**Hand-over after the visit: driverless reach truck**

The customer builds warehouse trucks and sells them through dealers. He wants a 48 V reach truck that fetches and stores pallets by itself, but that a seated driver can take over. He plans 200 a year. Works cost should stay under 45,000 euros.

**Loads**
- 1,360 kg at 500 mm load centre, lifted to 5,000 mm. Everyday pallets are 800 x 1,200 mm, up to 1,000 kg, entered from the 800 mm side.
- Low pallets travel between the truck's legs. The legs stay out of the rack, so with the forks out the load must stand at least 100 mm ahead of them.
- At the rack: shift 40 mm either way, tilt 3° back.

**Sites**
- Indoors, dry, level concrete. Doors are 2,750 mm high, and so are some ceilings. Under those the forks must still rise 1,400 mm.
- Width up to 1,550 mm, turning radius up to 2,250 mm.
- Unladen mass up to 4,200 kg, for suspended floors.
- At least 1.8 m/s empty, and 0.2 m/s lifting the rated load.

**Must fit**
- 48 V lead-acid batteries to DIN 43531 C, 1,223 x 355 x 784 mm, changed from the side. Nobody on site will water cells.
- Automatic 100 A chargers, used between jobs.
- Forks and attachments to ISO 2328 class 2A.
- ISO 3691-1 and ISO 3691-4.

Dealers service the trucks on site with a jack, a hoist and hand tools.

**Shop and suppliers**
The works has saws, laser and plasma cutting, press brakes, plate rolls, lathes, mills, welding and paint. Nearby firms cast, forge, cut gears, harden, plate, and form or mould plastics. Hydraulics, drives and electronics come from the trade.

## Design

## What tips the truck, and what holds it down

With the forks out, the rated load's centre lies 860 mm ahead of the load axle: 1,360 kg x 0.86 m = 1,170 kg m. A 1,000 kg pallet 1,200 mm deep has its centre 100 mm further out, but gives only 960 kg m.

The 24 battery cells weigh 840 kg and lie 1,156 mm behind the axle: 971 kg m. The drive unit's bought parts, about 140 kg at 1,620 mm, add 227. Together they give 1,198 kg m, just over the load, but the two forks add about 65 to the load's side, and the mast and fork carriage aren't counted yet. Doing without a separate counterweight would serve the mass limit. Whether the chassis makes up the rest is to be worked out from all the pieces, at full height too.

## Fitting 5 m of lift and a driver into a short truck

| Choice | Taken | Rejected, and why |
|---|---|---|
| Mast | three stages | two: half the lift plus 370 mm between rollers is 2,870 mm closed, over the door height |
| Reach | the whole mast rolls 550 mm | scissor linkage at the forks: each 100 mm of folded depth adds 136 kg m of tipping moment |
| Battery | across the truck | lengthwise: 868 mm longer, turning radius about 2,850 mm |
| Tilt | fork frame only | whole mast: 1° moves the forks 87 mm at 5 m |
| Seat | facing sideways | facing forward: the seat alone is about 620 mm deep, and the driver's bay has 500 |

The order from the rear is drive and driver, bulkhead, battery, mast. The steered drive wheel stands on the centreline, 1,620 mm behind the load axle.

## Legs that let a pallet through

The legs stand 900 mm apart, which leaves 50 mm on each side of an 800 mm pallet. Each leg is a 50 mm reach track, a 25 mm web and a 100 mm wide wheel beside it. Putting the wheel beside the web uses width that the brief allows, and keeps the leg 305 mm high.

At the point of tipping, all the weight is on two wheels: 5,130 kg x 9.81 / 2 = 25 kN each. Two 6209 bearings hold about 43 kN static.

## Three stages, 5,000 mm

Two side cylinders raise the middle stage by 1,700 mm, and chains raise the inner stage twice as far. A central cylinder with 800 mm of stroke lifts the fork carriage by 1,600 mm. Together: 3,400 + 1,600 = 5,000 mm.

The rated load needs an estimated 86 bar in the central cylinder and 100 bar in the side ones, so the free lift moves first.

The side cylinders have 50 mm bores and 40 mm rods. About 2,000 mm of rod stands free at full height. Taken as pinned at both ends it buckles at 65 kN, against 21.6 kN at 110 bar. A 30 mm rod would buckle at 21 kN.

One channel section, 140 x 50 x 16 mm, makes all six mast rails and both reach tracks, and one size of combined roller serves all 16 places. The reach cylinder shares its piston, gland and sleeve with the side cylinders. All this serves the cost aim.

Rolled channel varies by 0.5 mm either way, so the rollers are an undersize grade, and shims set their side play.

## Seven driven axes

| Axis | Needs | Has |
|---|---|---|
| Traction | 2 % rolling resistance and 0.3 m/s² on 5,130 kg: 2.5 kN x 0.1715 m = 436 N m | 27 N m x 20 less losses: 500 N m |
| Steering at standstill | 480 to 800 N m (estimate) | 700 rated, 1,200 peak |
| Reach | 3 % rolling and 0.4 m/s² on about 2,430 kg: 1.7 kN | 10.6 kN pulling |
| Main lift | 100 bar x 3,927 mm² = 39 kN (estimate) | 43 kN at 110 bar: too close to call until the stages' masses and friction are summed |
| Free lift | 86 bar x 3,848 mm² = 33 kN | 42 kN at 110 bar |
| Tilt | 13.3 kN x 0.628 m = 8.4 kN m, plus the forks | 13.9 kN m |
| Side shift | 8.3 kN greased, 13 dry (estimate) | 17.7 kN |

The traction motor stands still above the wheel, so its cables never twist. A 70:1 servo turns the gearbox through an 18-tooth pinion and a 90-tooth ring gear, on a slewing bearing.

Each leaf chain carries up to about 10 kN and breaks at 75 kN.

## Plate, bar and bought parts

At 200 trucks a year, cut plate and welding need no patterns or dies. Castings would need them for every large piece.

| Pieces | Material | Process and what it asks |
|---|---|---|
| Base plate, deck, legs, bulkhead | S355 | cut plate, welded; flat but for the rolled leg tops |
| Side walls, rear wall, roof band | S235 | laser-cut, rolled; one radius per bend |
| Covers, cabinet | DC01 | laser-cut, folded or rolled, screwed on |
| Mast rails | S355 channel | sawn, drilled |
| Fork bars | S355 flat | sawn, milled |
| Cylinder barrels | honed tube | bought with ends turned |
| Rods, tilt shaft | hardened shaft steel | sawn, ends ground, chromed |
| Pistons, glands | cast iron | turned |
| Ring gear, pinion | 42CrMo4 | turned, hobbed, teeth hardened |
| Pulleys | C45 | turned |
| Dashboard | ABS | vacuum-formed; about 3.4° draft |
| Charging plate | acetal | cut, drilled |

Bought: motors, wheel gearbox, slewing bearing, pump, valves, forks, tyres, chains, seat, controllers, scanners and computer. The cells are sealed gel, which need no water.

## Power and oil to a mast that moves

An energy chain of 65 mm radius carries three hoses and two leads to the reach carriage. From there hoses run over the mast pulleys beside the chains. The larger one bends to 60 mm inside radius, and needs 51.

Two contactors in series cut all three motors. Stop buttons, scanners and bumper edge open both, and the brake then closes. Each rear corner has a scanner, as the bumper edge alone would act only once it touches someone. Hose-burst valves shut at 0.43 to 0.48 m/s of the forks, below the 0.6 m/s of ISO 3691-1.

## Building it, and reaching it later

1. Weld and paint the chassis. Fit load wheels and reach cylinder.
2. Lower in the drive unit and power pack, then fit controllers, battery and covers.
3. Fit the driver's place, cabinet and sensors.
4. Roll in the reach carriage, crane on the outer mast, nest the stages, then add fork carriage and chains.

The console comes off with two screws, to reach the battery's plug. The battery then rolls out sideways on three roller bars, once a door, a strip and a stop are off. With the truck jacked up, the drive wheel comes down through a cut-out in the base plate. The oil filter is behind a cover with five screws.

## Check against the brief

| Target | Verdict |
|---|---|
| 1,360 kg to 5,000 mm | stroke met; stability and strength to be tested |
| Load 100 mm ahead of legs | met: 175 mm with the forks level |
| Pallet between legs | met: 47 mm a side, at the screw heads of the reach stops |
| Shift 40 mm, tilt 3° back | met: 50 mm and 4°, above 300 mm of lift, and below that with the mast fully out. There the load stands 175 mm ahead of the legs, and the backs of the fork bars 175 - 80 = 95 mm. An interlock by lift alone would miss both below 300 mm. Until both are back at zero, the controller neither draws the mast in below 300 mm nor lowers the forks past 300 mm unless the mast is fully out |
| Door 2,750 mm | met: 2,460 |
| Forks up 1,400 mm under 2,750 | met: 1,600, with the backrest at 2,620 |
| Width 1,550 mm | met: 1,402 over the bumper |
| Turning radius 2,250 mm | met: about 2,015 |
| Mass 4,200 kg | planned at 3,300; a sum of the pieces comes nearer 3,770; to be weighed |
| 1.8 m/s empty | 2.0 by gearing; to be tested |
| Lift 0.2 m/s | 28 l/min gives 0.24; to be tested |
| Battery, forks | met: DIN 43531 C, 784 mm high with 794 free above the rollers; ISO 2328 2A, 407 mm over the fork bars; attachments to be tested. The upper fork bar has a notch at its middle, without which nothing would locate them. The pallet switch stands 25 mm ahead of the lower bar: before an attachment goes on, the dealer takes it off with two screws and ties its lead back behind the bars |
| 100 A charging | contacts fused at 125 A; to be tested. The cells' maker must say whether gel bears charging between jobs |
| Works by itself, or with a driver | sensors, computer and driver's controls are drawn; the software isn't in the model yet |
| Service with jack, hoist and hand tools | wheels, battery and filter come out so; tyres need a press, so a dealer changes whole wheels |
| ISO 3691-1, -4 | to be assessed |
| 45,000 euros | not costed; the shared rails, rollers and cylinder parts and the welded plate serve it |

Trade-offs I accept:
- Mast and reach carriage are welded to fit each other, so a dealer replaces them as a pair.
- Steering on a grippy floor at the highest wheel load runs above the motor's rated torque for short spells, at up to 800 N m against 700. I accept this only if the motor's heating, still to be worked out for the busiest shift, allows it.
- Rollers and side pads are shimmed by hand on each truck.

design.py (build123d, millimetres) builds the pieces and their assembly, and ends with product, the parts list, where each made piece names the folder of its shop programs. Its other words: bodies: what moves as one, the first standing still; joins: how the copies of a body hold; joints: a tree, each at 0 in the pose drawn; stops: copies that meet at the end of a range; loops: pins that close a linkage; couples: gears, screws, belts and cables; rolls: how it runs on the floor; cables: drawn only; order: each copy with the way it comes from, and how far; show: about six seconds of the product at work; along: threaded on before the wire is fixed; carries: the load of its use; yearly: how many are made in a year; spec: the ratings, loads, sizes and flows of such a product; drives: what moves each axis; tools: tool points with their payload; unit: two parts of one bought reducer or screw. Part 1 of 8:

FILE: design.py
"""Driverless 48 V reach truck, 1360 kg to 5000 mm. x to its right, y toward the forks, z up.

Frame plates and covers have the truck's datum (the floor under the rearmost point of the body) as their origin;
pieces that come in several copies have their own."""

import math
from functools import cache

from build123d import *


SIDES = (1, -1)  # right, left
UP, DOWN, RIGHT, LEFT, FORE, AFT = (0, 0, 1), (0, 0, -1), (1, 0, 0), (-1, 0, 0), (0, 1, 0), (0, -1, 0)
PITCH = {3: 0.5, 4: 0.7, 5: 0.8, 6: 1, 8: 1.25, 10: 1.5, 12: 1.75, 16: 2, 20: 2.5, 24: 3}
CLEAR = {3: 3.4, 4: 4.5, 5: 5.5, 6: 6.6, 8: 9, 10: 11, 12: 13.5, 16: 17.5, 20: 22}
CUT = Mode.SUBTRACT
SHEET_BREAK, PLATE_BREAK = 0.4, 0.5  # cut edges that a hand meets are broken at 45 degrees before painting, plasma-cut ones by more; drawn square


def grid(us, vs):
    return [(u, v) for u in us for v in vs]


def circle_of(count, d, start=0, centre=(0, 0)):
    turns = [math.radians(start + 360 * k / count) for k in range(count)]
    return [(centre[0] + d / 2 * math.cos(a), centre[1] + d / 2 * math.sin(a)) for a in turns]


def moved(points, origin):
    return [(u + origin[0], v + origin[1]) for u, v in points]


# Body and guard
HALF, SKIN, BODY_FRONT, GUARD_TOP = 635, 8, 946, 2200
BOW_R, CORNER_R = 2850, 170
INNER = HALF - SKIN
CORNER_X = HALF - CORNER_R
SEAM = math.degrees(math.asin(CORNER_X / (BOW_R - CORNER_R)))  # where the bow meets a corner
CORNER_Y = BOW_R - (BOW_R - CORNER_R) * math.cos(math.radians(SEAM))
BASE_Z, BASE_T, BASE_LEDGE, BASE_FRONT = 100, 20, 35, 1000
BUMPER_T, BUMPER_H, BUMPER_Z = 28, 32, 65
BUMPER_RAIL_T, BUMPER_FOOT, BUMPER_CLAW, BUMPER_CLAW_T = 3, (30, 8), 6, 2
BUMPER_SCREW_OUT, BUMPER_SCREW_Y, BUMPER_SCREW_X = 15, range(200, 921, 180), range(-390, 391, 260)
SILL_Z, ENTRY_TOP, ENTRY_R = 592, 2122, 90
POST_FRONT, POST_SETBACK, POST_STEP = 212, 41, (1264, 1328)
RIB_W, RIB_T = 45, 12
ARM_TIP, WAIST_Z, WAIST_FRONT_Z = 795, 1323, 1222
ROOF_Z, ROOF_T, ROOF_FRONT, ROOF_SOLID, BEAM = 2128, 6, 760, 335, 60
ROOF_BAR_X, ROOF_WINDOW_X = (-330, -110, 110, 330), (-440, -220, 0, 220, 440)
STEP_X, STEP_Z, STEP_DEPTH = -320, 290, 140
SPARE_HOLES = grid((-362, -330), (124, 208))
SEAT_BLOCK_R, SEAT_BLOCK_Z, SEAT_BLOCK_TURN = 196, 142, 45
STOP_BUTTON = (381, 1240)
PADS, PAD_H = grid((480, -480), (200,)), 45  # anti-tip pads

# Walls and decks inside
BULKHEAD_Y, BULKHEAD_T, LID_Z, LID_T, WALL_T = 500, 12, 1200, 6, 6
BAY_Y = BULKHEAD_Y + BULKHEAD_T
FRONT_WALL_T, BAY_VENT = 4, (140, 10)
BAY_VENTS = grid(range(-450, 451, 180), (*range(400, 461, 20), *range(1125, 1186, 20)))  # 330 cm2 in below and as much out above; EN 62485-3 asks 180 for these cells
CONSOLE_VENTS = grid((310, 490), range(1280, 1341, 20))
ISOLATOR, ISOLATOR_D, ISOLATOR_DROP, ISOLATOR_STUD_X, ISOLATOR_HOLES, KEY_SWITCH = (20, 745), 60, 68, 16, circle_of(2, 84, 90), (20, 835)
SWITCH_BOX_X, SWITCH_BOX_Y, SWITCH_BOX_TOP, SWITCH_BOX_FOOT, SWITCH_BOX_SCREWS = (-30, 70), (680, 875), 1310, 30, grid((-10, 50), (661, 894))
POWER_GLANDS, GLAND_D, GLAND_PITCH, KEY_LEADS = moved([(-ISOLATOR_STUD_X, -10), (ISOLATOR_STUD_X, 10)], ISOLATOR), 20, 1.5, grid((-3.5, 3.5), (0,))  # EN 62444 M20 x 1.5
FRONT_WALL_Y = BODY_FRONT - FRONT_WALL_T
LID_TOP = LID_Z + LID_T
DECK_Z, DECK_T = 470, 20
DECK_TOP = DECK_Z + DECK_T
FLOOR_T, MAT_T = 6, 4
PILLARS = [(-555, 230), (-555, 440), (-330, 80), (-330, 440)]
LEDGE_W, LEDGE_T, LEDGE_L, LEDGE_HOLES = 25, 20, 260, (-90, 90)
LEDGE_X, SEAT_LEDGE_Y, LID_LEDGE_Y = INNER - LEDGE_W / 2, 365, 726
SEAT_DECK_SCREWS = moved(grid((0,), LEDGE_HOLES), (LEDGE_X, SEAT_LEDGE_Y))
LID_SCREWS, STAND_SCREWS = (moved(grid((0,), LEDGE_HOLES), (s * LEDGE_X, LID_LEDGE_Y)) for s in SIDES)
SEAT_DECK_Z, SEAT_DECK_T, SEAT_BOX_X = 965, 8, -135
SEAT_BOX_SCREWS = grid((-165,), (660, 890))
KICK_X, KICK_SCREWS = -585, grid((-555,), (700, 1100))
PEDALS, PEDAL_HOLES = [(-470, 370), (-470, 170)], grid((0,), (-55, 55))

# Covers
COVER_T, COVER_X, COVER_PEAK = 3, -58, 1114
COVER_SCREWS = [(19, 607), (227, 607), (435, 607), (478, 697), (478, 880)]
VENT_W, VENT_PITCH, VENT_TURN = 11, 37, 15
VENTS = [((122, 842), 175, 5), ((398, 906), 112, 2)]  # top slot, length, count
DOOR_Z, STRIP_Z, DOOR_TOP, DOOR_FLANGE = 420, 290, 1130, 40
DOOR_SCREW_X, DOOR_SCREW_Z, DOOR_PIN_Z, STRIP_SCREW_Z, DOOR_GAP = 608, (600, 1040), (650, 1080), (380, 405), 1.5
CONSOLE_X, CONSOLE_Y, CONSOLE_TOP = (130, 604), (520, 936), 1355
CONSOLE_SCREWS = grid((105,), (580, 876))
DASH_X, DASH_T = (-572, -450), 3
DASH_SIDE = [(100, 1208, 25), (855, 1208, 25), (855, 1385, 30), (640, 1484, 250), (100, 1484, 70)]
DASH_SCREWS = [(150, 1340), (560, 1260), (560, 1430), (800, 1290)]
POD, POD_R, POD_T, POD_Z, POD_SCREWS = (-342, 285), 88, 2, (1190, 1350), grid((245, 325), (1245, 1290))
KNOB_R = 58  # the knob passes 30 clear of the dashboard
STAND_T, SHELF_Y, SHELF_SCREWS = 6, (215, 560), grid((-510, -420), (290, 510))
GRAB, GRAB_HOLES, GRAB_OPENING, GRAB_T = (-358, 298), grid((0,), (-60, 60)), (40, 100), 18
TRIM_X, TRIM_Y, TRIM_SCREWS = 556, (226, 498), grid((528,), (270, 460))
SENSOR_HOLES = circle_of(2, 56, 90)
SEAT_Y, SEAT_SCREWS = 275, grid((-80, 290), (-150, 150))
LEVERS, LEVER_HOLES = (-30, 600), grid((-85, 85), (0,))

# Control cabinet
CABINET_X, CABINET_Y, CABINET_Z, CABINET_T, CABINET_CUT = (-578, -372), (200, 1035), (1610, 2120), 3, 50
HATCH_Y, HATCH_Z = (245, 995), (1655, 2062)
SCREEN, SCREEN_SIZE, SCREEN_HOLES = (580, 1856), (420, 264), grid((-199, 199), (-100, 100))
HANDLE, BUTTON_Y, BUTTON_Z, BUZZER_Z = (312, 1880), 850, (1869, 1815, 1761), 1924
CABINET_STOP = (868, 1706)
HINGE_Y, HINGE_Z, HINGE_HOLES, HINGE_RISE, DOOR_SWING = 996, (1935, 1778), grid((-17, 17), (0,)), 8, 90
CAM_Z, CAM_BITE, CAM_RAMP = -14.2, 8, (6, 2)
HANGER_X, HANGER_SCREWS = (-468, -374), grid((-446, -396), (168,))
PANEL_HOLE = 22.5  # IEC 60947-5-1 panel hole
COMPUTER, SAFETY_UNIT, NET_SWITCH, BOARD, TERMINALS = (420, 1950), (720, 1960), (890, 1780), (560, 1735), (345, 1730)
BOARD_SIZE, BOARD_HOLES, STANDOFF_H = (120, 80), grid((-55, 55), (-35, 35)), 10

# Roof fittings and sensors
PEDESTAL_HALF, PEDESTAL_Y, PEDESTAL_TOP, PEDESTAL_SLOPE = 52, (4, 330), 2381, 90
PEDESTAL_SCREWS = grid((-70, 70), (110, 240))
LASER, LASER_H, LASER_HOLES, CAP_HOLES = (0, 103), 70, circle_of(2, 64), circle_of(2, 50)
STATUS_LAMP_Z = 2305
SPOT_LAMP, SPOT_FOOT, AERIAL = (350, -34, 2212), (350, 85), (530, 245)
CHARGE, CHARGE_SIZE, CHARGE_SPACER_T, CHARGE_T, CONTACT_T = (-32, 347), (310, 196), 20, 20, 8
CHARGE_SEAT_T, CHARGE_SEAT_BLANK = 10, 20  # at the bow's middle, and before it is hollowed
CHARGE_SCREWS = grid((-172, 108), (264, 430))
POWER_PADS, PILOT_PADS = grid((-48,), (400, 294)), grid((-116, 20), (347,))
POWER_PAD_HOLES, PILOT_PAD_HOLES = (-70, 70), (-14, 14)
CONTACT_POST, CONTACT_POST_L, CONTACT_POST_U = (14, 20), 24, 40  # spigot and body; its place along the pad
CONTACT_POSTS = moved(POWER_PADS, (CONTACT_POST_U, 0))
CONTACT_SCREWS = [(x + u, z) for pads, us in ((POWER_PADS, POWER_PAD_HOLES), (PILOT_PADS, PILOT_PAD_HOLES)) for x, z in pads for u in us]
SCANNER_HOLES, SCANNER_W, HOOD_T = grid((-22, 22), (0,)), 64, 4
TIP, TIP_SCREWS, TIP_SCANNER_Z = (565, 1915), grid((-22, 22), (-36,)), 355

# Legs and load wheels
LEG_GAP, LEG_TOP, LEG_OUT, LEG_WEB_T, LEG_FRONT = 900, 305, 630, 25, 2060
LEG_UNDER = LEG_TOP - SKIN
AXLE_Y, WHEEL_D, WHEEL_W, HUB_D = 1890, 285, 100, 225
AXLE_Z, BAND_T, SEAT_PRESS, SPIGOT_HOLE = WHEEL_D / 2, 6, 0.02, 25
TYRE_PRESS = 0.1  # the tyres' steel bands are sold 0.3 under the hub's size
AXLE_BOLTS, WHEEL_BEARING, WHEEL_BEARING_Z = circle_of(4, 140, 45), (45, 85, 19), (30, 70)  # 6209

# Mast channel and its rollers; the reach tracks are the same section
RAIL_W, RAIL_H, RAIL_T, RAIL_GAP, STAGGER = 140, 50, 16, 5, 20
ROLLER_D, ROLLER_W, ROLLER_PIN, ROLLER_COLLAR, ROLLER_PIN_END, ROLLER_PLAY = 107.3, 31, 60, 6, 29, 0.5  # an undersize grade, as the rolled channel is 108 +-0.5 inside
ROLLER_SHIM = (45, 55, 3)  # DIN 988 rings, packed from 0 to 6 thick: each roller is set by +-3 to its frames as welded, and again as it wears
ROLLER_RING_Z, ROLLER_FACE, ROLLER_RACE, ROLLER_RIB, ROLLER_SCREW_Z = ROLLER_COLLAR + ROLLER_SHIM[2], ROLLER_COLLAR + ROLLER_W, 56, 2, (10, 32.5)
TRACK_X = LEG_GAP / 2 + RAIL_H
TRACK_Z = LEG_UNDER - RAIL_W / 2
WHEEL_X = TRACK_X + LEG_WEB_T  # the stub axle's face

# Battery, DIN 43531 C
BATTERY, BATTERY_Y, BATTERY_FLOOR_T, TRAY_T = (1223, 355, 784), 734, 15, 4
BATTERY_Z = LEG_UNDER + BATTERY_FLOOR_T
BED, BED_Y, BED_PITCH, BED_HOLES = (1200, 30, 24), (BATTERY_Y - 155, BATTERY_Y, BATTERY_Y + 155), 60, grid((-540, 0, 540), (0,))  # roller bars
BED_SCREWS = [p for y in BED_Y for p in moved(BED_HOLES, (0, y))]
BED_SLOT = 9  # a bar's middle hole places it; each end screw has 1.5 either way along it
TRAY_Z = BATTERY_Z + BED[2]
GUIDE_W, GUIDE_H, GUIDE_PLAY, GUIDE_LEAD, GUIDE_SCREW_Z, BATTERY_STOP_T = 20, 60, 3, 5, (15, 45), 8
GUIDE_HALF, GUIDE_Y = BATTERY[0] / 2 + 1.5, (BATTERY[1] + GUIDE_W) / 2 + GUIDE_PLAY
GUIDE_SCREW_Y = GUIDE_Y + GUIDE_LEAD / 2
CELL, CELL_PITCH, POST_OFFSET, POST_H, LINK_T = (198, 83, 720), (201, 85), 58, 14, 8
LINK_HOLES = grid((-CELL_PITCH[1] / 2, CELL_PITCH[1] / 2), (0,))
CELLS = [((i if j % 2 == 0 else 5 - i) * CELL_PITCH[0] - 2.5 * CELL_PITCH[0], BATTERY_Y + (j - 1.5) * CELL_PITCH[1]) for j in range(4) for i in range(6)]  # in series order
CELL_TOP = TRAY_Z + TRAY_T + CELL[2]
BATTERY_PLUG, PLUG_HOLES = (420, 1150), grid((-62, 62), (0,))

# Drive unit
DRIVE_Y, TYRE_D, TYRE_W, RIM_D = 270, 343, 130, 267
DRIVE, DRIVE_Z = (0, DRIVE_Y), TYRE_D / 2
MODULE, RING_TEETH, PINION_TEETH, GEAR_Z, GEAR_W = 4, 90, 18, 415, 33
PINION_BORE, KEYWAY, BACKLASH = 25, (8, 15.8), 0.3  # keyway: DIN 6885
SLEW_D, SLEW_RACE, RING_BORE, SLEW_RECESS, PILOT_PLAY = 330, 262, 186, 3, 0.05  # the ring gear has the slewing bearing's bore
PINION_X = MODULE * (RING_TEETH + PINION_TEETH) / 2
DRIVE_PLATE_T, DRIVE_WELL_D, WHEEL_WAY = 25, 430, (290, 370)
MOTOR_Z = DECK_TOP + DRIVE_PLATE_T
DRIVE_BOLTS = grid((-245, 245), (-165, 180))
SLEW_OUTER_BOLTS, SLEW_INNER_BOLTS = circle_of(8, 300, 22.5), circle_of(8, 222, 22.5)
MOTOR_BOLTS, STEER_BOLTS, BRAKE_BOLTS, WHEEL_BOLTS = circle_of(4, 236, 45), circle_of(4, 134, 45), circle_of(3, 132, 90), circle_of(6, 112)
MOTOR_H, BRAKE_H, MOTOR_PILOT, STEER_PILOT = 300, 60, 130, 70
HELICAL_RATIO, BEVEL_RATIO, LAYSHAFT_X = 4, 5, -100
TOOTH_SWITCH, SWITCH_GAP = (-MODULE * RING_TEETH / 2, 0), 1
SWITCH_L = MOTOR_Z - GEAR_Z - GEAR_W - SWITCH_GAP

# Hydraulic power pack and controllers
TANK_X, TANK_Y, TANK_Z, TANK_T, TANK_LID_T = (335, 565), (100, 430), 125, 3, 6
TANK_TOP, TANK_MIDDLE = DECK_TOP + TANK_LID_T, (sum(TANK_X) / 2, sum(TANK_Y) / 2)
DRAIN_D, DRAIN_H = 35, 15
TANK_SCREWS = grid((313, 586), (160, 420))
PUMP, BRACKET_Z, BRACKET_T, MOUNT_H, MOUNTS, PUMP_BOLTS = (450, 283), 625, 8, 25, grid((-84, 84), (-84, 84)), grid((0,), (-53, 53))
PUMP_PORT_DROP, PUMP_MOTOR_BOLTS = 85, [p[::-1] for p in PUMP_BOLTS]  # the motor stands a quarter turn round, its terminals to the left
FILTER, FILLER, SUCTION = (378, 137), (454, 137), (PUMP[0] + 60, PUMP[1])  # filter and filler stand right behind the motor cover, with nothing over them
FILTER_PORT_Z, FILTER_BOWL, DOWN_PIPE_D, DOWN_PIPE_L = 34, 170, 30, 120
VALVES, VALVE_SIZE, VALVE_BOLTS, VALVE_PORT_X, VALVE_WINDOW = (222, 615), (184, 90, 78), grid((-80, 80), (-35, 35)), range(-72, 73, 36), (176, 40)
HEAT_PLATE_T, HEAT_PLATE_SCREWS = 10, grid((135, 320), (800, 925))
INVERTERS, INVERTER_HOLES = [(0, 855), (455, 855)], grid((-97, 97), (-70, 70))
STEER_CONTROLLER, CONTACTORS, FUSE, CHARGE_CONTACTOR, CHARGE_FUSE = (228, 910), grid((228,), (722, 790)), (440, 725), (-68, 632), (54, 632)
CONVERTER, IO_MODULE, HORN = (-440, 375), (-430, 245), (-450, 120)
FAN, FAN_Y, FAN_BRACKET_T, FAN_HOLES, FAN_FOOT_SCREWS = (122, 765), 70, 4, grid((-52.5, 52.5), (-52.5, 52.5)), grid((87, 157), (98,))
FILTER_TURN = 40
FILTER_HOLES = circle_of(2, 84, FILTER_TURN)

# Reach carriage
REACH, CHEEK_T, CHEEK_TOP, SLED_Z, SLED_T = 550, 20, 880, 85, 25
CHEEK_Y, CHEEK_RIB_T, CHEEK_RIB_W = (1242, 1490), 10, 32
CHEEK_X = LEG_GAP / 2 - RAIL_GAP
SLED_TOP = SLED_Z + SLED_T
REACH_ROLLER_Y, REACH_AXIS_Z, SLED_Y = (800, 1420), 180, 1130
REACH_PIN, REACH_PIN_Y, REACH_PIN_L, REACH_LUG_T, EYE_HOLE, EYE_END = 20, (535, 1309), (100, 90), (18, 20), 20.25, 19  # at the base and at the rod
REACH_RAM_Y = REACH_PIN_Y[0] - EYE_END
PUSH_ROOM_X, PUSH_ROOM = 75, 30  # the mast is cut away round the push plates and their pin
GLAND_ROOM = 6  # and round the reach cylinder's gland
STOP_Y = REACH_ROLLER_Y[1] + REACH + ROLLER_D / 2 + 2  # the piston ends the stroke; these stops back it up
STOP_SCREWS = grid((STOP_Y + 22,), (TRACK_Z - 25, TRACK_Z + 25))
REACH_ENCODER, LIFT_ENCODER = (-106, 222), (0, 1500)
WIRE_DRUM_D, WIRE_DRUM_H, WIRE_DRUM_Y = 80, 66, 26  # the housing of a drum for 5.5 m of wire
MANIFOLD = (140, 1165)

# Energy chain from the chassis to the reach carriage
HOSE_TRAY_X, HOSE_TRAY_FRONT, HOSE_TRAY_Z, HOSE_TRAY_T = (-345, 320), 1090, 120, 5
DRAG_X, DRAG_W, DRAG_H, DRAG_R, DRAG_END_Y, DRAG_BEND_Y = -214, 130, 20, 65, (965, 1005), 600  # its ends: the fixed one, the moving one
DRAG_END_Z, DRAG_HOLES = (HOSE_TRAY_Z, HOSE_TRAY_Z + 2 * DRAG_R), grid((-54, 54), (0,))
DRAG_LANES = (-181, -200, -217, -236, -249)  # lift hose, selector hoses, carriage lead, encoder lead

# Mast
OUTER_X, OUTER_Y, FOOT_T, OUTER_TOP = 420, 1285, 20, 2335
FOOT_Z = SLED_TOP + FOOT_T
MIDDLE_X, MIDDLE_Y = OUTER_X - RAIL_H - RAIL_GAP, OUTER_Y + STAGGER
INNER_X, INNER_Y = MIDDLE_X - RAIL_H - RAIL_GAP, MIDDLE_Y + STAGGER
RAIL_WINDOW_Z = (1714, 1740, 1766)  # three drilled holes for one slot, as the rail is too long for the mill
RAIL_WINDOW_Y = 25  # beside the side rollers' track: ahead of it on the right, and behind it on the left, where the same rail is turned round
STAGE_Z, STAGE_TOP, STAGE_ROLLER_Z = 140, 2350, (200, 570)
MAIN_STROKE, FREE_STROKE = 1700, 800
HEAD_X, HEAD_Y, HEAD_T, HEAD_Z, CAP_T = 460, 1107, 15, 1803, 30
TIE_T, TIE_Z, HEAD_PAD_Z = 25, (905, HEAD_Z + 12), (HEAD_Z + 40, OUTER_TOP - 70)
CROSS_T, CROSS_H, MIDDLE_TIE_Z, MIDDLE_TIE_X, INNER_CROSS_Z = 20, 110, 1100, 340, (1080, 2230)
FOOT_CROSS_Z, FOOT_CROSS_H, FREE_FOOT_Z = 250, 160, 300
FOOT_CHANNEL, FOOT_CHANNEL_L, GUSSET_T, FREE_FOOT_HALF, FREE_RAM_LEAN = (140, 45, 8), 470, 12, 45, 3
FOOT_BOLTS, HANGER_BOLTS = grid((-28, 28), (1364, 1400)), (1320, 1450)
LIFT_RAM, FREE_RAM_Y, FREE_FOOT_T = (385, 1235), 1400, 40
BARREL_PLAY, TIE_RELIEF = 2, 6  # round a barrel in its plasma-cut hole; between an outer tie and the passing middle cross
FREE_RAM_Z = FREE_FOOT_Z + FREE_FOOT_T
PULLEY_R, MAIN_PULLEY_R, PULLEY_BEARING = 59, 68, (35, 72, 27)  # to the chain's middle; 3207
CHAIN_D, CHAIN_GROOVE = 18, 30  # leaf chain ISO 4347 LH1234: plates 18 high, 27.5 over the pins; it breaks at 75 kN and carries 10
LIFT_HOSE_D, HOSE_D = 16, 12  # thermoplastic over-the-mast hose, 210 bar: DN10, least inside radius 51, and DN6, 32
CHAIN_LANE, HOSE_LANES = 21.5, (49, 68)  # from the face that carries the pulley
PULLEY_SEAT_Z, PULLEY_W, LANE_GAP = CHAIN_LANE - PULLEY_BEARING[2] / 2, HOSE_LANES[1] + 10, HOSE_LANES[1] - HOSE_LANES[0]
CLAMP_STAND, CLAMP_H, CLAMP_SCREW, POST_HOLE_Z, CLAMP_X, CARRIAGE_CLAMP_Z = 24, 36, 36, 103, 168, 15  # hose clamps
MAIN_PULLEY, CROSSHEAD_W, CROSSHEAD_Z = (285, 1213, 2266), 90, 1460
MAIN_CHAIN_X, FREE_CHAIN_X = MAIN_PULLEY[0] - CHAIN_LANE, CROSSHEAD_W / 2 + CHAIN_LANE
CROSSHEAD_UNDER, CROSSHEAD_OVER, LUG_T = 35, PULLEY_R + CHAIN_D / 2 + 3, 25
CHAIN_GUARD_T, CHAIN_GUARD_HOLES = 4, grid((-30, 30), (0,))
ANCHOR_STUD, ANCHOR_HEAD, ANCHOR_PIN, TAKE_UP, NUT_H, THIN_NUT_H = 60, 45, 4, 75, 14.8, 8  # the take-up is 3 % of a main chain
OVERRUN, TOP_STOP, TOP_STOP_HOLE_Z = 15, (30, 60, 60), (15, 45)  # the top stops stand this far beyond the strokes
STAGE_STOP_X, STAGE_STOP_H, STAGE_STOP_Y = MIDDLE_X - RAIL_T - 4 - LUG_T / 2, 20, (MIDDLE_Y - 7, MIDDLE_Y + RAIL_W + 7)

# Head guides: at the top of the outer mast and of the middle stage, a roller and a side pad bear on each rail of the next stage
HEAD_ROLLER_D, HEAD_ROLLER_W, HEAD_ROLLER_RIB, HEAD_COLLAR = 52, 24, 0.8, 24  # NUKRE 52; its eccentric collar sets it by +-1
HEAD_ROLLER_PLAY = 1.5  # with the stage parallel to its guide: high up, the stage leans on its own large rollers before it reaches this one
HEAD_WASHER, HEAD_THREAD_Z, HEAD_NUT_H = (25, 44, 4), (14, 36.5), 16
HEAD_LUG_T, HEAD_LUG_BEVEL, HEAD_LUG_ROOT, HEAD_LUG_Z = 20, 6, STAGGER + HEAD_ROLLER_D / 2 + HEAD_ROLLER_PLAY, (-110, 30)
SIDE_PAD_T, PAD_SHIM_T, PAD_SHIMS, SIDE_PAD_HOLES = 3, 1, 3, grid((2,), (-88, -52))  # 0 to 6 shims
HEAD_LUG_GAP = ROLLER_PLAY + SIDE_PAD_T + PAD_SHIMS * PAD_SHIM_T
HEAD_ROLLER_Z = (STAGE_ROLLER_Z[1] + MAIN_STROKE, STAGE_TOP - HEAD_LUG_Z[1])

# Hydraulic cylinders (bore, rod)
SMALL_RAM, LARGE_RAM = (50, 40), (70, 50)
RAM_WALL, RAM_BASE_H, RAM_SPIGOT, PISTON_H, ROD_SOCKET, RAM_PORT_Z = 5, 64, 8, 92, 52, 44
SLEEVE_H, SLEEVE_WALL, SLEEVE_LAP, SLEEVE_PORT_Z, GLAND_THREAD, GLAND_FLANGE, GLAND_NECK = 70, 15, 15, 27, 30, 24, 4
BASE_PORT, SLEEVE_PORT, PORT_PITCH, PORT_DEPTH = (16, 23, 2.5), (12, 19, 1.5), 1.5, 13  # DIN 3852-1: thread, spot face and its depth
VALVE_PORTS = list(zip(VALVE_PORT_X, (BASE_PORT, SLEEVE_PORT, BASE_PORT, SLEEVE_PORT, SLEEVE_PORT)))  # reach out and in, lift, selector valve's pressure and return
FITTING_L, ELBOW_Z, OIL_WAY_Y, SEAL_WASHER = 26, 34, 14.5, (16.2, 22, 1.5)
SEAL_LEAD, GUIDE_RING = (1.5, 4), (2.5, 9.7)  # a 20 degree lead-in for the seals, deep and long; ISO 10766 guide ring, thick and wide
PISTON_PLAY, SEAL_Z, GUIDE_RING_Z, PISTON_LAND_Z, CARRIER_SPIGOT = 0.4, (8, 16), 22, 36, (32, 6)
SEAL_GROOVE = {SMALL_RAM: 42, LARGE_RAM: 60}  # the seals stretch by under a fifth on their way in
BARREL_SEAT_WALL, SLEEVE_PLAY = 4.25, 0.04
WELD_ROOT, WELD_BEVEL_ANGLE = 1, 30  # ISO 9692-1 V groove between base and barrel
WELD_BEVEL = (RAM_WALL - WELD_ROOT) * math.tan(math.radians(WELD_BEVEL_ANGLE))
ROD_LEAD, ROD_LEAD_ANGLE = 4, 30  # ground on the rods' ends
PISTON_Z = RAM_BASE_H + RAM_SPIGOT
ROD_Z = PISTON_Z + PISTON_H - ROD_SOCKET

# Fork carriage; the fork bars are ISO 2328 class 2A
CARRIAGE_X, CARRIAGE_T, CARRIAGE_ROLLER_Z = INNER_X - RAIL_H - RAIL_GAP, 25, (225, 595)
CARRIAGE_CROSS_Y, CARRIAGE_CROSS_Z, CARRIAGE_TOP = 1490, (230, 550), 660
TOP_STOP_X, TOP_STOP_Z = CARRIAGE_X - TOP_STOP[0] / 2, CARRIAGE_TOP + 2 * FREE_STROKE + OVERRUN
FIXTURE_HOLES = grid((1470,), (180, 620)) + grid((1500,), (410, 530))
SHAFT, SHAFT_D, SHAFT_L, BUSH_D, BUSH_FLANGE, EYE_TOP = (1572, 470), 60, 780, 68, 5, 50
BUSH_PRESS, BUSH_PLAY = 0.09, 0.25  # pressed in, on the chromed shaft, 0.14 of play is left; the laden shaft's slope takes 0.12
TILT_ARM_X, TILT_ARM_T, TILT_RAM_X, TILT_RAM_Y, TILT_RAM_Z = 205, 20, 190, (1365, 1548), 175
TILT_CHEEK_T, BARREL_PIN_L = 10, 90  # the pin's head passes outside the free lift's hoses
DIMPLE, SHIFT_LUG_T = 5, 25
TILT_SOCKET_Y, SHIFT_SOCKET_Z, RAM_SOCKET_H = 67, 135, 42  # M12 sockets of the cylinders' position sensors
BEAM_Y, BEAM_Z, WEAR_T, WEAR_SCREWS = 1580, (135, 215), 10, grid((-260, 0, 260), (175,))
FRAME_Y, FRAME_T, FRAME_HALF, FRAME_Z, FRAME_H, LIP_T, LIP_H, LIP_ANGLE = 1620, 40, 415, 111, 407, 16, 13, 20
LIP_SLOPE = math.tan(math.radians(LIP_ANGLE))
FRAME_TOP = FRAME_Z + FRAME_H
FRAME_LUG_X, KEEPER_X, SHIFT, SHIFT_RAM, SHIFT_LUG_X = 320, 50, 50, (1575, 330), 75
KEEPER_PLAY = 3  # behind the tilt beam
SELECTOR = (0, 605)
BACKREST_T, BACKREST_HALF, BACKREST_TOP, BACKREST_BAR_Z, BACKREST_BOLT_Z = 12, 515, 1020, 685, (403, 440)
LOAD_SENSOR_Z, LOAD_SENSOR_HOLES, SENSOR_SETBACK = 486, grid((0,), (-14, 14)), 15  # the sensors stand behind the fork faces
PALLET_SWITCH_UP, PALLET_SWITCH_T, PALLET_SWITCH_HOLES = 25, 22, grid((-16, 16), (0,))
FORK_BAR_H, UPRIGHT_X, NOTCH_X, CAMERA_HOLES = 130, (-390, -85, 85, 390), (-350, -275, -200, 0, 200, 275, 350), grid((-62, 62), (0,))  # the middle notch locates attachments
NOTCH, HOOK_PLAY = (16.4, 10), (0.8, 0.8)
BACKREST_BAR_X = (-360, -180, 180, 360)
FORK_X, FORK, FORK_Z, LATCH_Y = 200, (122, 40, 1070), 35, -8.15
TILT_RANGE = (-2, 4)

# Ways for cables and hoses (middle, size)
HOSE_WAY, LOOP_WAY, DECK_WAY = (140, 48), (74, 44), (94, 48)
BULKHEAD_WAYS, ROUND_WAYS = [((420, 655), HOSE_WAY), ((-400, 274), LOOP_WAY), (VALVES, VALVE_WINDOW)], [(575, 196), (-575, 196), (-520, 555)]
SIGNAL_WAY, CHARGE_WAY = (-592, 330), (318, 58)
BAY_WAY = (180, 30)
LID_WAY, SEAT_DECK_WAYS, POD_WAY, STAND_WAY = (-30, 536), [(585, 381), (100, 275)], (285, 1315), (350, 1315)
CABINET_WAY, ROOF_GLAND, SPOT_GLAND, TIP_GLAND, SCANNER_WAY = (-465, 385), (-465, 410), (350, 135), (565, 1812), -20
LEG_WAY_Y, SMALL_WAY, BEAM_WAY, LARGE_WAY = 1030, 14, 24.5, 36

# Washers (bore, outside, thickness): ISO 7089 M6 and M8, DIN 7349 M6; and the fan guard's wire
M6_WASHER, M8_WASHER, THICK_WASHER, GUARD_WIRE = (6.4, 12, 1.6), (8.4, 16, 1.6), (6.4, 17, 3), 1.6
CLINCH = {4: (5.4, 7.9, 2), 6: (8.7, 11, 4)}  # self-clinching nuts: shank, body, height


# ---------------------------------------------------------------- Features
def level(z):
    return Plane.XY.offset(z)


def lengthwise(x):
    """Sketch in (y, z); extrudes toward +x."""
    return Plane.YZ.offset(x)


def crosswise(y):
    """Sketch in (x, z); extrudes toward -y."""
    return Plane.XZ.offset(-y)


def at(point, axis=UP, across=None):
    """A place whose z lies along axis and whose x lies along across."""
    across = across or (RIGHT if abs(Vector(axis).Z) > 0.99 else Vector(UP).cross(Vector(axis)))
    return Plane(point, x_dir=across, z_dir=axis).location


def outline(*corners, mode=Mode.ADD):
    """A polygon; a corner (u, v, r) is rounded."""
    points, stops = [Vector(*c[:2]) for c in corners], []
    for k, corner in enumerate(corners):
        p, r = points[k], corner[2] if len(corner) > 2 else 0
        a, b = (points[k - 1] - p).normalized(), (points[(k + 1) % len(points)] - p).normalized()
        half = math.radians(a.get_angle(b)) / 2
        stops.append([p + a * (r / math.tan(half)), p + (a + b).normalized() * (r / math.sin(half) - r), p + b * (r / math.tan(half))] if r else [p])
    edges = []
    for here, after in zip(stops, stops[1:] + stops[:1]):
        edges += [Edge.make_three_point_arc(*here)] if len(here) > 1 else []
        edges += [Edge.make_line(here[-1], after[0])] if (here[-1] - after[0]).length > 1e-6 else []
    face = Face(Wire(edges))
    add(face if face.normal_at().Z > 0 else -face, mode=mode)


def span(u0, u1, v0, v1, r=0, mode=Mode.ADD):
    outline((u0, v0, r), (u1, v0, r), (u1, v1, r), (u0, v1, r), mode=mode)


def symmetric(*corners, mode=Mode.ADD):
    """A polygon from its right half."""
    outline(*corners, *[(-c[0], *c[1:]) for c in reversed(corners) if c[0]], mode=mode)


def folded(points, t, r=None):
    """The section of a folded sheet that lies to the left of these points; r is the inside radius."""
    r, points = r or t, [Vector(*p) for p in points]
    ways = [(b - a).normalized() for a, b in zip(points, points[1:])]
    near, far = [], []
    for k, p in enumerate(points):
        a, b = ways[max(k - 1, 0)], ways[min(k, len(ways) - 1)]
        q, turn = p + Vector(-a.Y - b.Y, a.X + b.X) * (t / (1 + a.dot(b))), a.cross(b).Z
        radii = (0, 0) if abs(turn) < 1e-9 else (r + t, r) if turn > 0 else (r, r + t)
        near.append((p.X, p.Y, radii[0]))
        far.append((q.X, q.Y, radii[1]))
    outline(*near, *reversed(far))


def holes(points, d):
    with Locations(*points):
        Circle(d / 2, mode=CUT)


def block(x0, x1, y0, y1, z0, z1, r=0, mode=Mode.ADD):
    """A box with its upright edges rounded."""
    with BuildSketch(level(z0)) as plan:
        span(x0, x1, y0, y1, r)
    extrude(plan.sketch, z1 - z0, dir=UP, mode=mode)


def boss(d, start, way, length, mode=Mode.ADD):
    with Locations(at(start, way)):
        Cylinder(d / 2, length, align=(Align.CENTER, Align.CENTER, Align.MIN), mode=mode)


def drill(d, start, way, length):
    boss(d, start, way, length, CUT)


def tap(d, start, way, depth):
    """A blind thread, with its core hole two pitches deeper."""
    drill(d, start, way, depth)
    drill(round(d - PITCH[d], 1), start, way, depth + 2 * PITCH[d])


def turned(*profile, place=Location(), mode=Mode.ADD):
    """A body of revolution about z, from corners (diameter, z)."""
    with BuildSketch(Plane.XZ) as section:
        outline(*[(c[0] / 2, *c[1:]) for c in profile])
    add(place * Solid.revolve(section.sketch.face(), 360, Axis.Z), mode=mode)


def ring(bore, d, z0, z1, mode=Mode.ADD):
    turned((bore, z0), (d, z0), (d, z1), (bore, z1), mode=mode)


def mirrored(part):
    with BuildPart() as other:
        add(part)
        mirror(about=Plane.YZ, mode=Mode.REPLACE)
    return other.part


def bow(x, inset=0):
    """The point of the rear bow at x, set in from its face."""
    return (x, BOW_R - math.sqrt((BOW_R - inset) ** 2 - x * x))


def on_bow(x, z, inset=0):
    """A place on the rear bow, its z pointing outward."""
    out = Vector(x, bow(x)[1] - BOW_R, 0).normalized()
    return at(Vector(*bow(x), z) - out * inset, out)


def on_corner(s, turn, r, z):
    """A place r from the axis of a rear corner, its z pointing outward."""
    out = Vector(s * math.sin(math.radians(turn)), -math.cos(math.radians(turn)), 0)
    return at(Vector(s * CORNER_X, CORNER_Y, z) + out * r, out)


def body_plan(inset, front, mode=Mode.ADD):
    """The body from above, set in from its face, as far as y = front."""
    def corner(s, turn):
        return on_corner(s, turn, CORNER_R - inset, 0).position

    edges = [Edge.make_three_point_arc(corner(-1, SEAM), (0, inset), corner(1, SEAM))]
    for s in SIDES:
        edges += [Edge.make_three_point_arc(corner(s, SEAM), corner(s, 50), corner(s, 90)), Edge.make_line(corner(s, 90), (s * (HALF - inset), front))]
    face = Face(Wire.combine([*edges, Edge.make_line((HALF - inset, front), (inset - HALF, front))])[0])
    add(face if face.normal_at().Z > 0 else -face, mode=mode)


def bow_band(x0, x1, inset, t, mode=Mode.ADD):
    """The section of a sheet rolled to the rear bow between x0 and x1."""
    near, far = ([on_bow(x, 0, i).position for x in (x0, (x0 + x1) / 2, x1)] for i in (inset, inset + t))
    face = Face(Wire([Edge.make_three_point_arc(*near), Edge.make_line(near[2], far[2]), Edge.make_three_point_arc(*far[::-1]), Edge.make_line(far[0], near[0])]))
    add(face if face.normal_at().Z > 0 else -face, mode=mode)


def cut_rolled(sketch, place, radius):
    """Cuts a sketch through a sheet rolled to radius, its walls square to the sheet."""
    for face in sketch.faces():
        wires = [place * Pos(0, 0, off) * face.outer_wire().transform_geometry(Matrix([[1 + off / radius, 0, 0, 0], [0, 1, 0, 0], [0, 0, 1, 0]])) for off in (-70, 10)]
        add(Solid.make_loft(wires, ruled=True), mode=CUT)


def drill_bow(d, points):
    with Locations(*[on_bow(x, z) for x, z in points]):
        Cylinder(d / 2, 40, mode=CUT)


def gear_teeth(teeth):
    """The section of a 20 degree involute gear with a tooth on +x."""
    pitch, pressure = MODULE * teeth / 2, math.radians(20)
    base, tip, root = pitch * math.cos(pressure), pitch + MODULE, pitch - 1.25 * MODULE

    def half_tooth(r):
        angle = math.acos(min(base / r, 1))
        return (math.pi * MODULE - BACKLASH) / (4 * pitch) + math.tan(pressure) - pressure - math.tan(angle) + angle

    def polar(r, a):
        return Vector(r * math.cos(a), r * math.sin(a))

    def half_root(r):
        """Under the base circle the hob's tip sweeps out the flank."""
        swept, corner = math.sqrt(r * r - root * root), (math.pi * MODULE + BACKLASH) / 4 - 1.25 * MODULE * math.tan(pressure)
        return math.pi / teeth - math.atan(swept / root) + (swept - corner) / pitch

    start, edges = max(base, root), []
    foot = [(r, half_root(r)) for r in (root, root + 0.3, root + 1.2)] if base > root else []
    radii = [start + (tip - start) * f for f in (0, 0.1, 0.3, 0.6, 1)]
    for k in range(teeth):
        a, step = 2 * math.pi * k / teeth, 2 * math.pi / teeth
        rise, fall = [polar(r, a - half_tooth(r)) for r in radii], [polar(r, a + half_tooth(r)) for r in reversed(radii)]
        gap = [fall[-1], *[polar(r, a + half) for r, half in reversed(foot)], *[polar(r, a + step - half) for r, half in foot], polar(start, a + step - half_tooth(start))]
        edges += [Edge.make_spline(rise), Edge.make_line(rise[-1], fall[0]), Edge.make_spline(fall), *[Edge.make_line(p, q) for p, q in zip(gap, gap[1:])]]
    add(Face(Wire(edges)))


SEAM_X = BOW_R * math.sin(math.radians(SEAM))
BUMPER_SCREWS = [*[(s * (HALF + BUMPER_SCREW_OUT), y) for s in SIDES for y in BUMPER_SCREW_Y], *[bow(x, -BUMPER_SCREW_OUT) for x in BUMPER_SCREW_X]]


# ---------------------------------------------------------------- Chassis and guard: one weldment
def make_base_plate():
    with BuildPart() as plate:
        with BuildSketch(level(BASE_Z - BASE_T)):
            body_plan(-BASE_LEDGE, BASE_FRONT)
            span(-TRACK_X, TRACK_X, BAY_Y + 12, BASE_FRONT + 1, mode=CUT)
            holes([DRIVE], DRIVE_WELL_D)
            span(0, WHEEL_WAY[0], DRIVE_Y - WHEEL_WAY[1] / 2, DRIVE_Y + WHEEL_WAY[1] / 2, 40, CUT)  # jacked up, the drive wheel is unscrewed and lowered here
            holes([TANK_MIDDLE], 50)  # under the drain plug
            holes(PADS, 16)
            holes(BUMPER_SCREWS, CLEAR[6])
        extrude(amount=BASE_T)
    return plate.part


def side_shell():
    """Side wall, rolled corner post and roof arm in one plate."""
    with BuildPart() as shell:
        with BuildSketch(level(BASE_Z)):
            body_plan(0, BODY_FRONT)
            body_plan(SKIN, BODY_FRONT + 1, CUT)
            outline((0, BOW_R), *[tuple(on_bow(SEAM_X, 0, -50).position)[:2]], (HALF + 50, 0), (HALF + 50, BOW_R), mode=Mode.INTERSECT)
        extrude(amount=GUARD_TOP - BASE_Z)
        with BuildSketch(lengthwise(HALF + 1)):
            outline((POST_FRONT, WAIST_Z, 40), (620, WAIST_Z - 8, 1100), (BODY_FRONT, WAIST_FRONT_Z), (BODY_FRONT + 5, WAIST_FRONT_Z), (BODY_FRONT + 5, GUARD_TOP + 5),
                    (ARM_TIP + 8, GUARD_TOP + 5), (ARM_TIP - 35, ENTRY_TOP), (POST_FRONT, ENTRY_TOP, ENTRY_R))
            span(BAY_Y, BODY_FRONT + 5, STRIP_Z, DOOR_TOP)
            with Locations((328, 2165)):
                SlotOverall(46, 16)
            with Locations((636, 2162)):
                SlotOverall(36, 12, rotation=90)
            with Locations(STOP_BUTTON):
                Circle(PANEL_HOLE / 2)
        extrude(amount=-SKIN - 2, mode=CUT)
        with BuildSketch() as entry:
            outline((-25, POST_STEP[0] - 39), (POST_SETBACK, POST_STEP[1], 60), (POST_SETBACK, ENTRY_TOP, ENTRY_R), (-70, ENTRY_TOP), (-70, POST_STEP[0] - 39))
    with BuildSketch() as way:
        Circle(SMALL_WAY / 2)
    with BuildPart() as post:
        add(shell.part)
        cut_rolled(entry.sketch, on_corner(1, SEAM, CORNER_R, 0), CORNER_R)
        cut_rolled(way.sketch, on_corner(1, SEAT_BLOCK_TURN, CORNER_R, SEAT_BLOCK_Z + SCANNER_WAY), CORNER_R)
    return post.part


def make_right_shell():
    return side_shell()


def make_left_shell():
    return mirrored(side_shell())


def make_rear_apron():
    with BuildPart() as apron:
        with BuildSketch(level(BASE_Z)):
            bow_band(-SEAM_X, SEAM_X, 0, SKIN)
        extrude(amount=SILL_Z - BASE_Z)
        with BuildSketch(level(STEP_Z)):
            bow_band(-SEAM_X - 5, STEP_X, -5, 20)
        extrude(amount=DECK_Z - STEP_Z, mode=CUT)
        drill_bow(10, SPARE_HOLES)
        drill_bow(60, [CHARGE])
        for x, z in CHARGE_SCREWS:
            drill(8, (x, -1, z), FORE, 20)
    return apron.part


def make_roof_band():
    with BuildSketch() as entry:
        reach = SEAM_X / math.cos(math.radians(SEAM)) + POST_SETBACK
        span(-reach, reach, ENTRY_TOP - 300, ENTRY_TOP, ENTRY_R)
    with BuildPart() as band:
        with BuildSketch(level(ENTRY_TOP - 40)):
            bow_band(-SEAM_X, SEAM_X, 0, SKIN)
        extrude(amount=GUARD_TOP - ENTRY_TOP + 40)
        cut_rolled(entry.sketch, on_bow(0, 0), BOW_R)
    return band.part


def make_post_rib():
    with BuildPart() as rib:
        with BuildSketch(crosswise(RIB_T / 2)):
            outline((0, LID_Z), (0, ROOF_Z), (-RIB_W, ROOF_Z), (-RIB_W, 1600), (-15, 1440), (-15, LID_Z))
        extrude(amount=RIB_T)
    return rib.part


def make_roof_plate():
    with BuildPart() as plate:
        with BuildSketch(level(ROOF_Z)):
            body_plan(SKIN, ROOF_FRONT)
            for x in ROOF_WINDOW_X:
                span(x - 75, x + 75, ROOF_SOLID + 30, ROOF_FRONT - BEAM - 30, 20, CUT)
            holes(HANGER_SCREWS, 6)
        extrude(amount=ROOF_T)
    return plate.part


def make_roof_top():
    with BuildPart() as plate:
        with BuildSketch(level(GUARD_TOP - ROOF_T)):
            body_plan(SKIN, ROOF_SOLID)
            holes([*PEDESTAL_SCREWS, SPOT_FOOT], 6)
            holes([LASER], 50)
            holes([SPOT_GLAND], SMALL_WAY)
            holes([AERIAL], 16)
        extrude(amount=ROOF_T)
    return plate.part


def box_beam(length):
    with BuildPart() as beam:
        with BuildSketch():
            RectangleRounded(BEAM, BEAM, 8)
            RectangleRounded(BEAM - 8, BEAM - 8, 4, mode=CUT)
        extrude(amount=length)
    return beam.part


def make_roof_side_beam():
    return box_beam(ROOF_FRONT - ROOF_SOLID + BEAM)


def make_roof_cross_beam():
    with BuildPart() as beam:
        add(box_beam(2 * (INNER - BEAM)))
        drill(BEAM_WAY, (-BEAM / 2, 0, ROOF_GLAND[0] + INNER - BEAM), RIGHT, BEAM)
    return beam.part


def make_beam_plug():
    with BuildPart() as plug:
        block(-BEAM / 2, BEAM / 2, -BEAM / 2, BEAM / 2, 0, 3, 8)
        block(3.4 - BEAM / 2, BEAM / 2 - 3.4, 3.4 - BEAM / 2, BEAM / 2 - 3.4, -14, 0, 4)
    return plug.part

def cable_bush(hole, length=6):
    """Its flange lies on z = 0."""
    d = 1.03 * hole
    with BuildPart() as bush:
        turned((hole - 5, -length), (d, -length), (d, 0), (hole + 6, 0), (hole + 6, 2), (hole - 5, 2))
    return bush.part


def way_liner(size, length):
    """Edge trim round a cable way; its flange lies on z = 0."""
    x, y = size[0] / 2, size[1] / 2
    with BuildPart() as liner:
        block(-x - 3, x + 3, -y - 3, y + 3, 0, 2, 15)
        block(-x - 0.3, x + 0.3, -y - 0.3, y + 0.3, -length, 0, 12.3)
        block(2 - x, x - 2, 2 - y, y - 2, -length, 2, 10, CUT)
    return liner.part


def make_roof_bar():
    with BuildPart() as bar:
        block(-4, 4, ROOF_SOLID, ROOF_FRONT - BEAM, 0, 50)
    return bar.part


def make_bulkhead():
    with BuildPart() as wall:
        with BuildSketch(crosswise(BAY_Y)):
            span(-INNER, INNER, BASE_Z, LID_Z)
            holes(grid((DOOR_SCREW_X, -DOOR_SCREW_X), DOOR_PIN_Z), 6)
            holes(ROUND_WAYS, LARGE_WAY)
            holes([*SEAT_BOX_SCREWS, *HEAT_PLATE_SCREWS], 8)
            holes(moved(VALVE_BOLTS, VALVES), 8)
            holes([*KICK_SCREWS, *moved(ears(60), REACH_ENCODER), *moved(PLUG_HOLES, BATTERY_PLUG)], 6)
            for (x, z), (w, h) in BULKHEAD_WAYS:
                span(x - w / 2, x + w / 2, z - h / 2, z + h / 2, 12, CUT)
        extrude(amount=BULKHEAD_T)
    return wall.part


def make_reach_lug():
    """The pin's hole lies on its origin; the pair is welded on with a pin in place."""
    with BuildPart() as lug:
        block(-REACH_LUG_T[0] / 2, REACH_LUG_T[0] / 2, BAY_Y - REACH_PIN_Y[0], 22, -30, 30)
        drill(EYE_HOLE, (-REACH_LUG_T[0] / 2, 0, 0), RIGHT, REACH_LUG_T[0])
    return lug.part


def make_hose_tray():
    """Carries the hoses to the energy chain, and the chain's lower run."""
    (x0, x1), t, under = HOSE_TRAY_X, HOSE_TRAY_T, HOSE_TRAY_Z - HOSE_TRAY_T
    with BuildPart() as tray:
        with BuildSketch(crosswise(HOSE_TRAY_FRONT)):
            folded([(x0, under + 35), (x0, under), (x1, under), (x1, under + 35)], t)
        extrude(amount=HOSE_TRAY_FRONT - BAY_Y)
        for x, y in moved(DRAG_HOLES, (DRAG_X, DRAG_END_Y[0])):
            drill(5, (x, y, HOSE_TRAY_Z), DOWN, t)
    return tray.part


def make_deck():
    with BuildPart() as deck:
        with BuildSketch(level(DECK_Z)):
            body_plan(SKIN, BULKHEAD_Y)
            holes([DRIVE], DRIVE_WELL_D)
            holes([(PINION_X, DRIVE_Y)], 110)
            span(TANK_X[0] - 4, TANK_X[1] + 4, TANK_Y[0] - 4, TANK_Y[1] + 4, 10, CUT)
            holes(moved(DRIVE_BOLTS, DRIVE), 16)
            holes(TANK_SCREWS, 8)
            holes([*moved(ears(160), CONVERTER), *moved(ears(160), IO_MODULE), *moved(ears(80), HORN)], 6)
            holes([CHARGE_WAY], LARGE_WAY)
            with Locations(SIGNAL_WAY):
                RectangleRounded(*DECK_WAY, 12, rotation=90, mode=CUT)
        extrude(amount=DECK_T)
    return deck.part


def make_step_wall():
    with BuildPart() as wall:
        with BuildSketch(level(STEP_Z)):
            folded([(-602, STEP_DEPTH), (STEP_X, STEP_DEPTH), (STEP_X, bow(STEP_X, SKIN)[1])], 3)
        extrude(amount=DECK_Z - STEP_Z)
    return wall.part


def make_step_tread():
    with BuildPart() as tread:
        with BuildSketch(level(STEP_Z - WALL_T)):
            body_plan(SKIN, BULKHEAD_Y)
            span(-HALF, STEP_X + 12, 0, STEP_DEPTH + 12, mode=Mode.INTERSECT)
        extrude(amount=WALL_T)
    return tread.part


def make_cover_frame():
    with BuildPart() as frame:
        with BuildSketch(level(SILL_Z)):
            bow_band(COVER_X, SEAM_X, COVER_T, WALL_T)
        extrude(amount=SEAT_DECK_Z - SEAT_DECK_T - SILL_Z)
        with BuildSketch(level(SILL_Z + 32)):
            bow_band(COVER_X - 5, SEAM_X - 34, -5, 20)
        extrude(amount=400, mode=CUT)
        drill_bow(6, COVER_SCREWS)
    return frame.part


def make_battery_floor():
    with BuildPart() as floor:
        with BuildSketch(level(LEG_UNDER)):
            span(-DOOR_SCREW_X - 12, DOOR_SCREW_X + 12, BAY_Y, BODY_FRONT)
            span(VALVES[0] - BAY_WAY[0] / 2, VALVES[0] + BAY_WAY[0] / 2, BAY_Y, BAY_Y + BAY_WAY[1], mode=CUT)
            holes(BED_SCREWS, 6)
        extrude(amount=BATTERY_FLOOR_T)
    return floor.part


def make_battery_guide():
    """The battery lies on its -y side, which has a lead-in at each end."""
    with BuildPart() as bar:
        block(-GUIDE_HALF, GUIDE_HALF, -GUIDE_W / 2, GUIDE_W / 2, 0, GUIDE_H)
        chamfer(bar.edges().filter_by(Axis.Z).group_by(Axis.Y)[0], GUIDE_LEAD)
        for s, z in grid(SIDES, GUIDE_SCREW_Z):
            tap(8, (s * GUIDE_HALF, GUIDE_SCREW_Y - GUIDE_Y, z), (-s, 0, 0), 16)
    return bar.part


def make_roller_bar():  # its rollers are drawn as one with it
    length, width, height = BED
    with BuildPart() as bar:
        block(-length / 2, length / 2, -width / 2, width / 2, 0, height - 4)
        block(-length / 2, length / 2, 4 - width / 2, width / 2 - 4, 4, height, mode=CUT)
        with Locations((0, 0, height - 9)), GridLocations(BED_PITCH, 0, length // BED_PITCH, 1):
            Cylinder(9, width - 8, rotation=(90, 0, 0))
        with BuildSketch():
            Circle(CLEAR[6] / 2)
            with Locations(BED_HOLES[0], BED_HOLES[-1]):
                SlotOverall(BED_SLOT, CLEAR[6])
        extrude(amount=4, mode=CUT)
    return bar.part


def make_battery_stop():
    """Screwed across the guides' ends, it keeps the battery from sliding out."""
    with BuildPart() as bar:
        block(-BATTERY_STOP_T / 2, BATTERY_STOP_T / 2, -GUIDE_Y - GUIDE_W / 2, GUIDE_Y + GUIDE_W / 2, 0, GUIDE_H)
        for y, z in grid((GUIDE_SCREW_Y, -GUIDE_SCREW_Y), GUIDE_SCREW_Z):
            drill(CLEAR[8], (BATTERY_STOP_T / 2, y, z), LEFT, BATTERY_STOP_T)
    return bar.part


def make_front_wall():
    with BuildPart() as wall:
        with BuildSketch(crosswise(BODY_FRONT)):
            symmetric((HALF, BATTERY_Z), (HALF, DOOR_TOP - 1), (INNER, DOOR_TOP - 1), (INNER, LID_Z))
            holes([(s * DOOR_SCREW_X, z) for s in SIDES for z in DOOR_SCREW_Z + STRIP_SCREW_Z], CLEAR[6])
            with Locations(BAY_VENTS):
                SlotOverall(*BAY_VENT, mode=CUT)
        extrude(amount=FRONT_WALL_T)
    return wall.part


def make_ledge():
    with BuildPart() as ledge:
        with BuildSketch(level(-LEDGE_T)):
            Rectangle(LEDGE_W, LEDGE_L)
            holes(grid((0,), LEDGE_HOLES), 8)
        extrude(amount=LEDGE_T)
    return ledge.part


def pillar(length, d, thread):
    with BuildPart() as post:
        boss(d, (0, 0, 0), UP, length)
        tap(thread, (0, 0, length), DOWN, 2.5 * thread)
    return post.part


def make_floor_pillar():
    return pillar(SILL_Z - FLOOR_T - DECK_TOP, 25, 8)


def make_scanner_seat():
    with BuildPart() as seat:
        depth = SEAT_BLOCK_R - math.sqrt(CORNER_R**2 - 41**2)
        with BuildSketch(crosswise(38)):
            folded([(45, -depth), (45, 0), (-45, 0), (-45, -depth)], HOOD_T)
        extrude(amount=76)
        for u, v in SCANNER_HOLES:
            drill(4, (u, v, 0), DOWN, HOOD_T)
        drill(SMALL_WAY, (0, SCANNER_WAY, 0), DOWN, HOOD_T)
    return seat.part


def make_anti_tip_pad():
    with BuildPart() as pad:
        turned((CLEAR[16], 0), (68, 0), (70, -1), (70, 5 - PAD_H), (60, -PAD_H), (26, -PAD_H), (26, -22), (CLEAR[16], -22))
    return pad.part


def bumper_claws(mode=Mode.ADD):
    """The rail's two flanges, whose lips hook behind the edge's foot."""
    back, t, top = -BASE_LEDGE - BUMPER_RAIL_T, BUMPER_CLAW_T, BUMPER_Z + BUMPER_H
    for start, z, height in ((0, BUMPER_Z, t), (0, top - t, t), (BUMPER_CLAW - t, BUMPER_Z, BUMPER_CLAW), (BUMPER_CLAW - t, top - BUMPER_CLAW, BUMPER_CLAW)):
        with BuildSketch(level(z)) as band:
            body_plan(back - BUMPER_CLAW, BASE_FRONT)
            body_plan(back - start, BASE_FRONT + 1, CUT)
        extrude(band.sketch, height, dir=UP, mode=mode)


def make_bumper_rail():
    """A C that backs the edge's whole height; its foot is screwed under the base plate's ledge."""
    (width, t), under = BUMPER_FOOT, BASE_Z - BASE_T
    with BuildPart() as rail:
        with BuildSketch(level(BUMPER_Z)):
            body_plan(-BASE_LEDGE - BUMPER_RAIL_T, BASE_FRONT)
            body_plan(-BASE_LEDGE, BASE_FRONT + 1, CUT)
        extrude(amount=BUMPER_H)
        with BuildSketch(level(under - t)):
            body_plan(-BASE_LEDGE, BASE_FRONT)
            body_plan(width - BASE_LEDGE, BASE_FRONT + 1, CUT)
            holes(BUMPER_SCREWS, 6)
        extrude(amount=t)
        bumper_claws()
    return rail.part
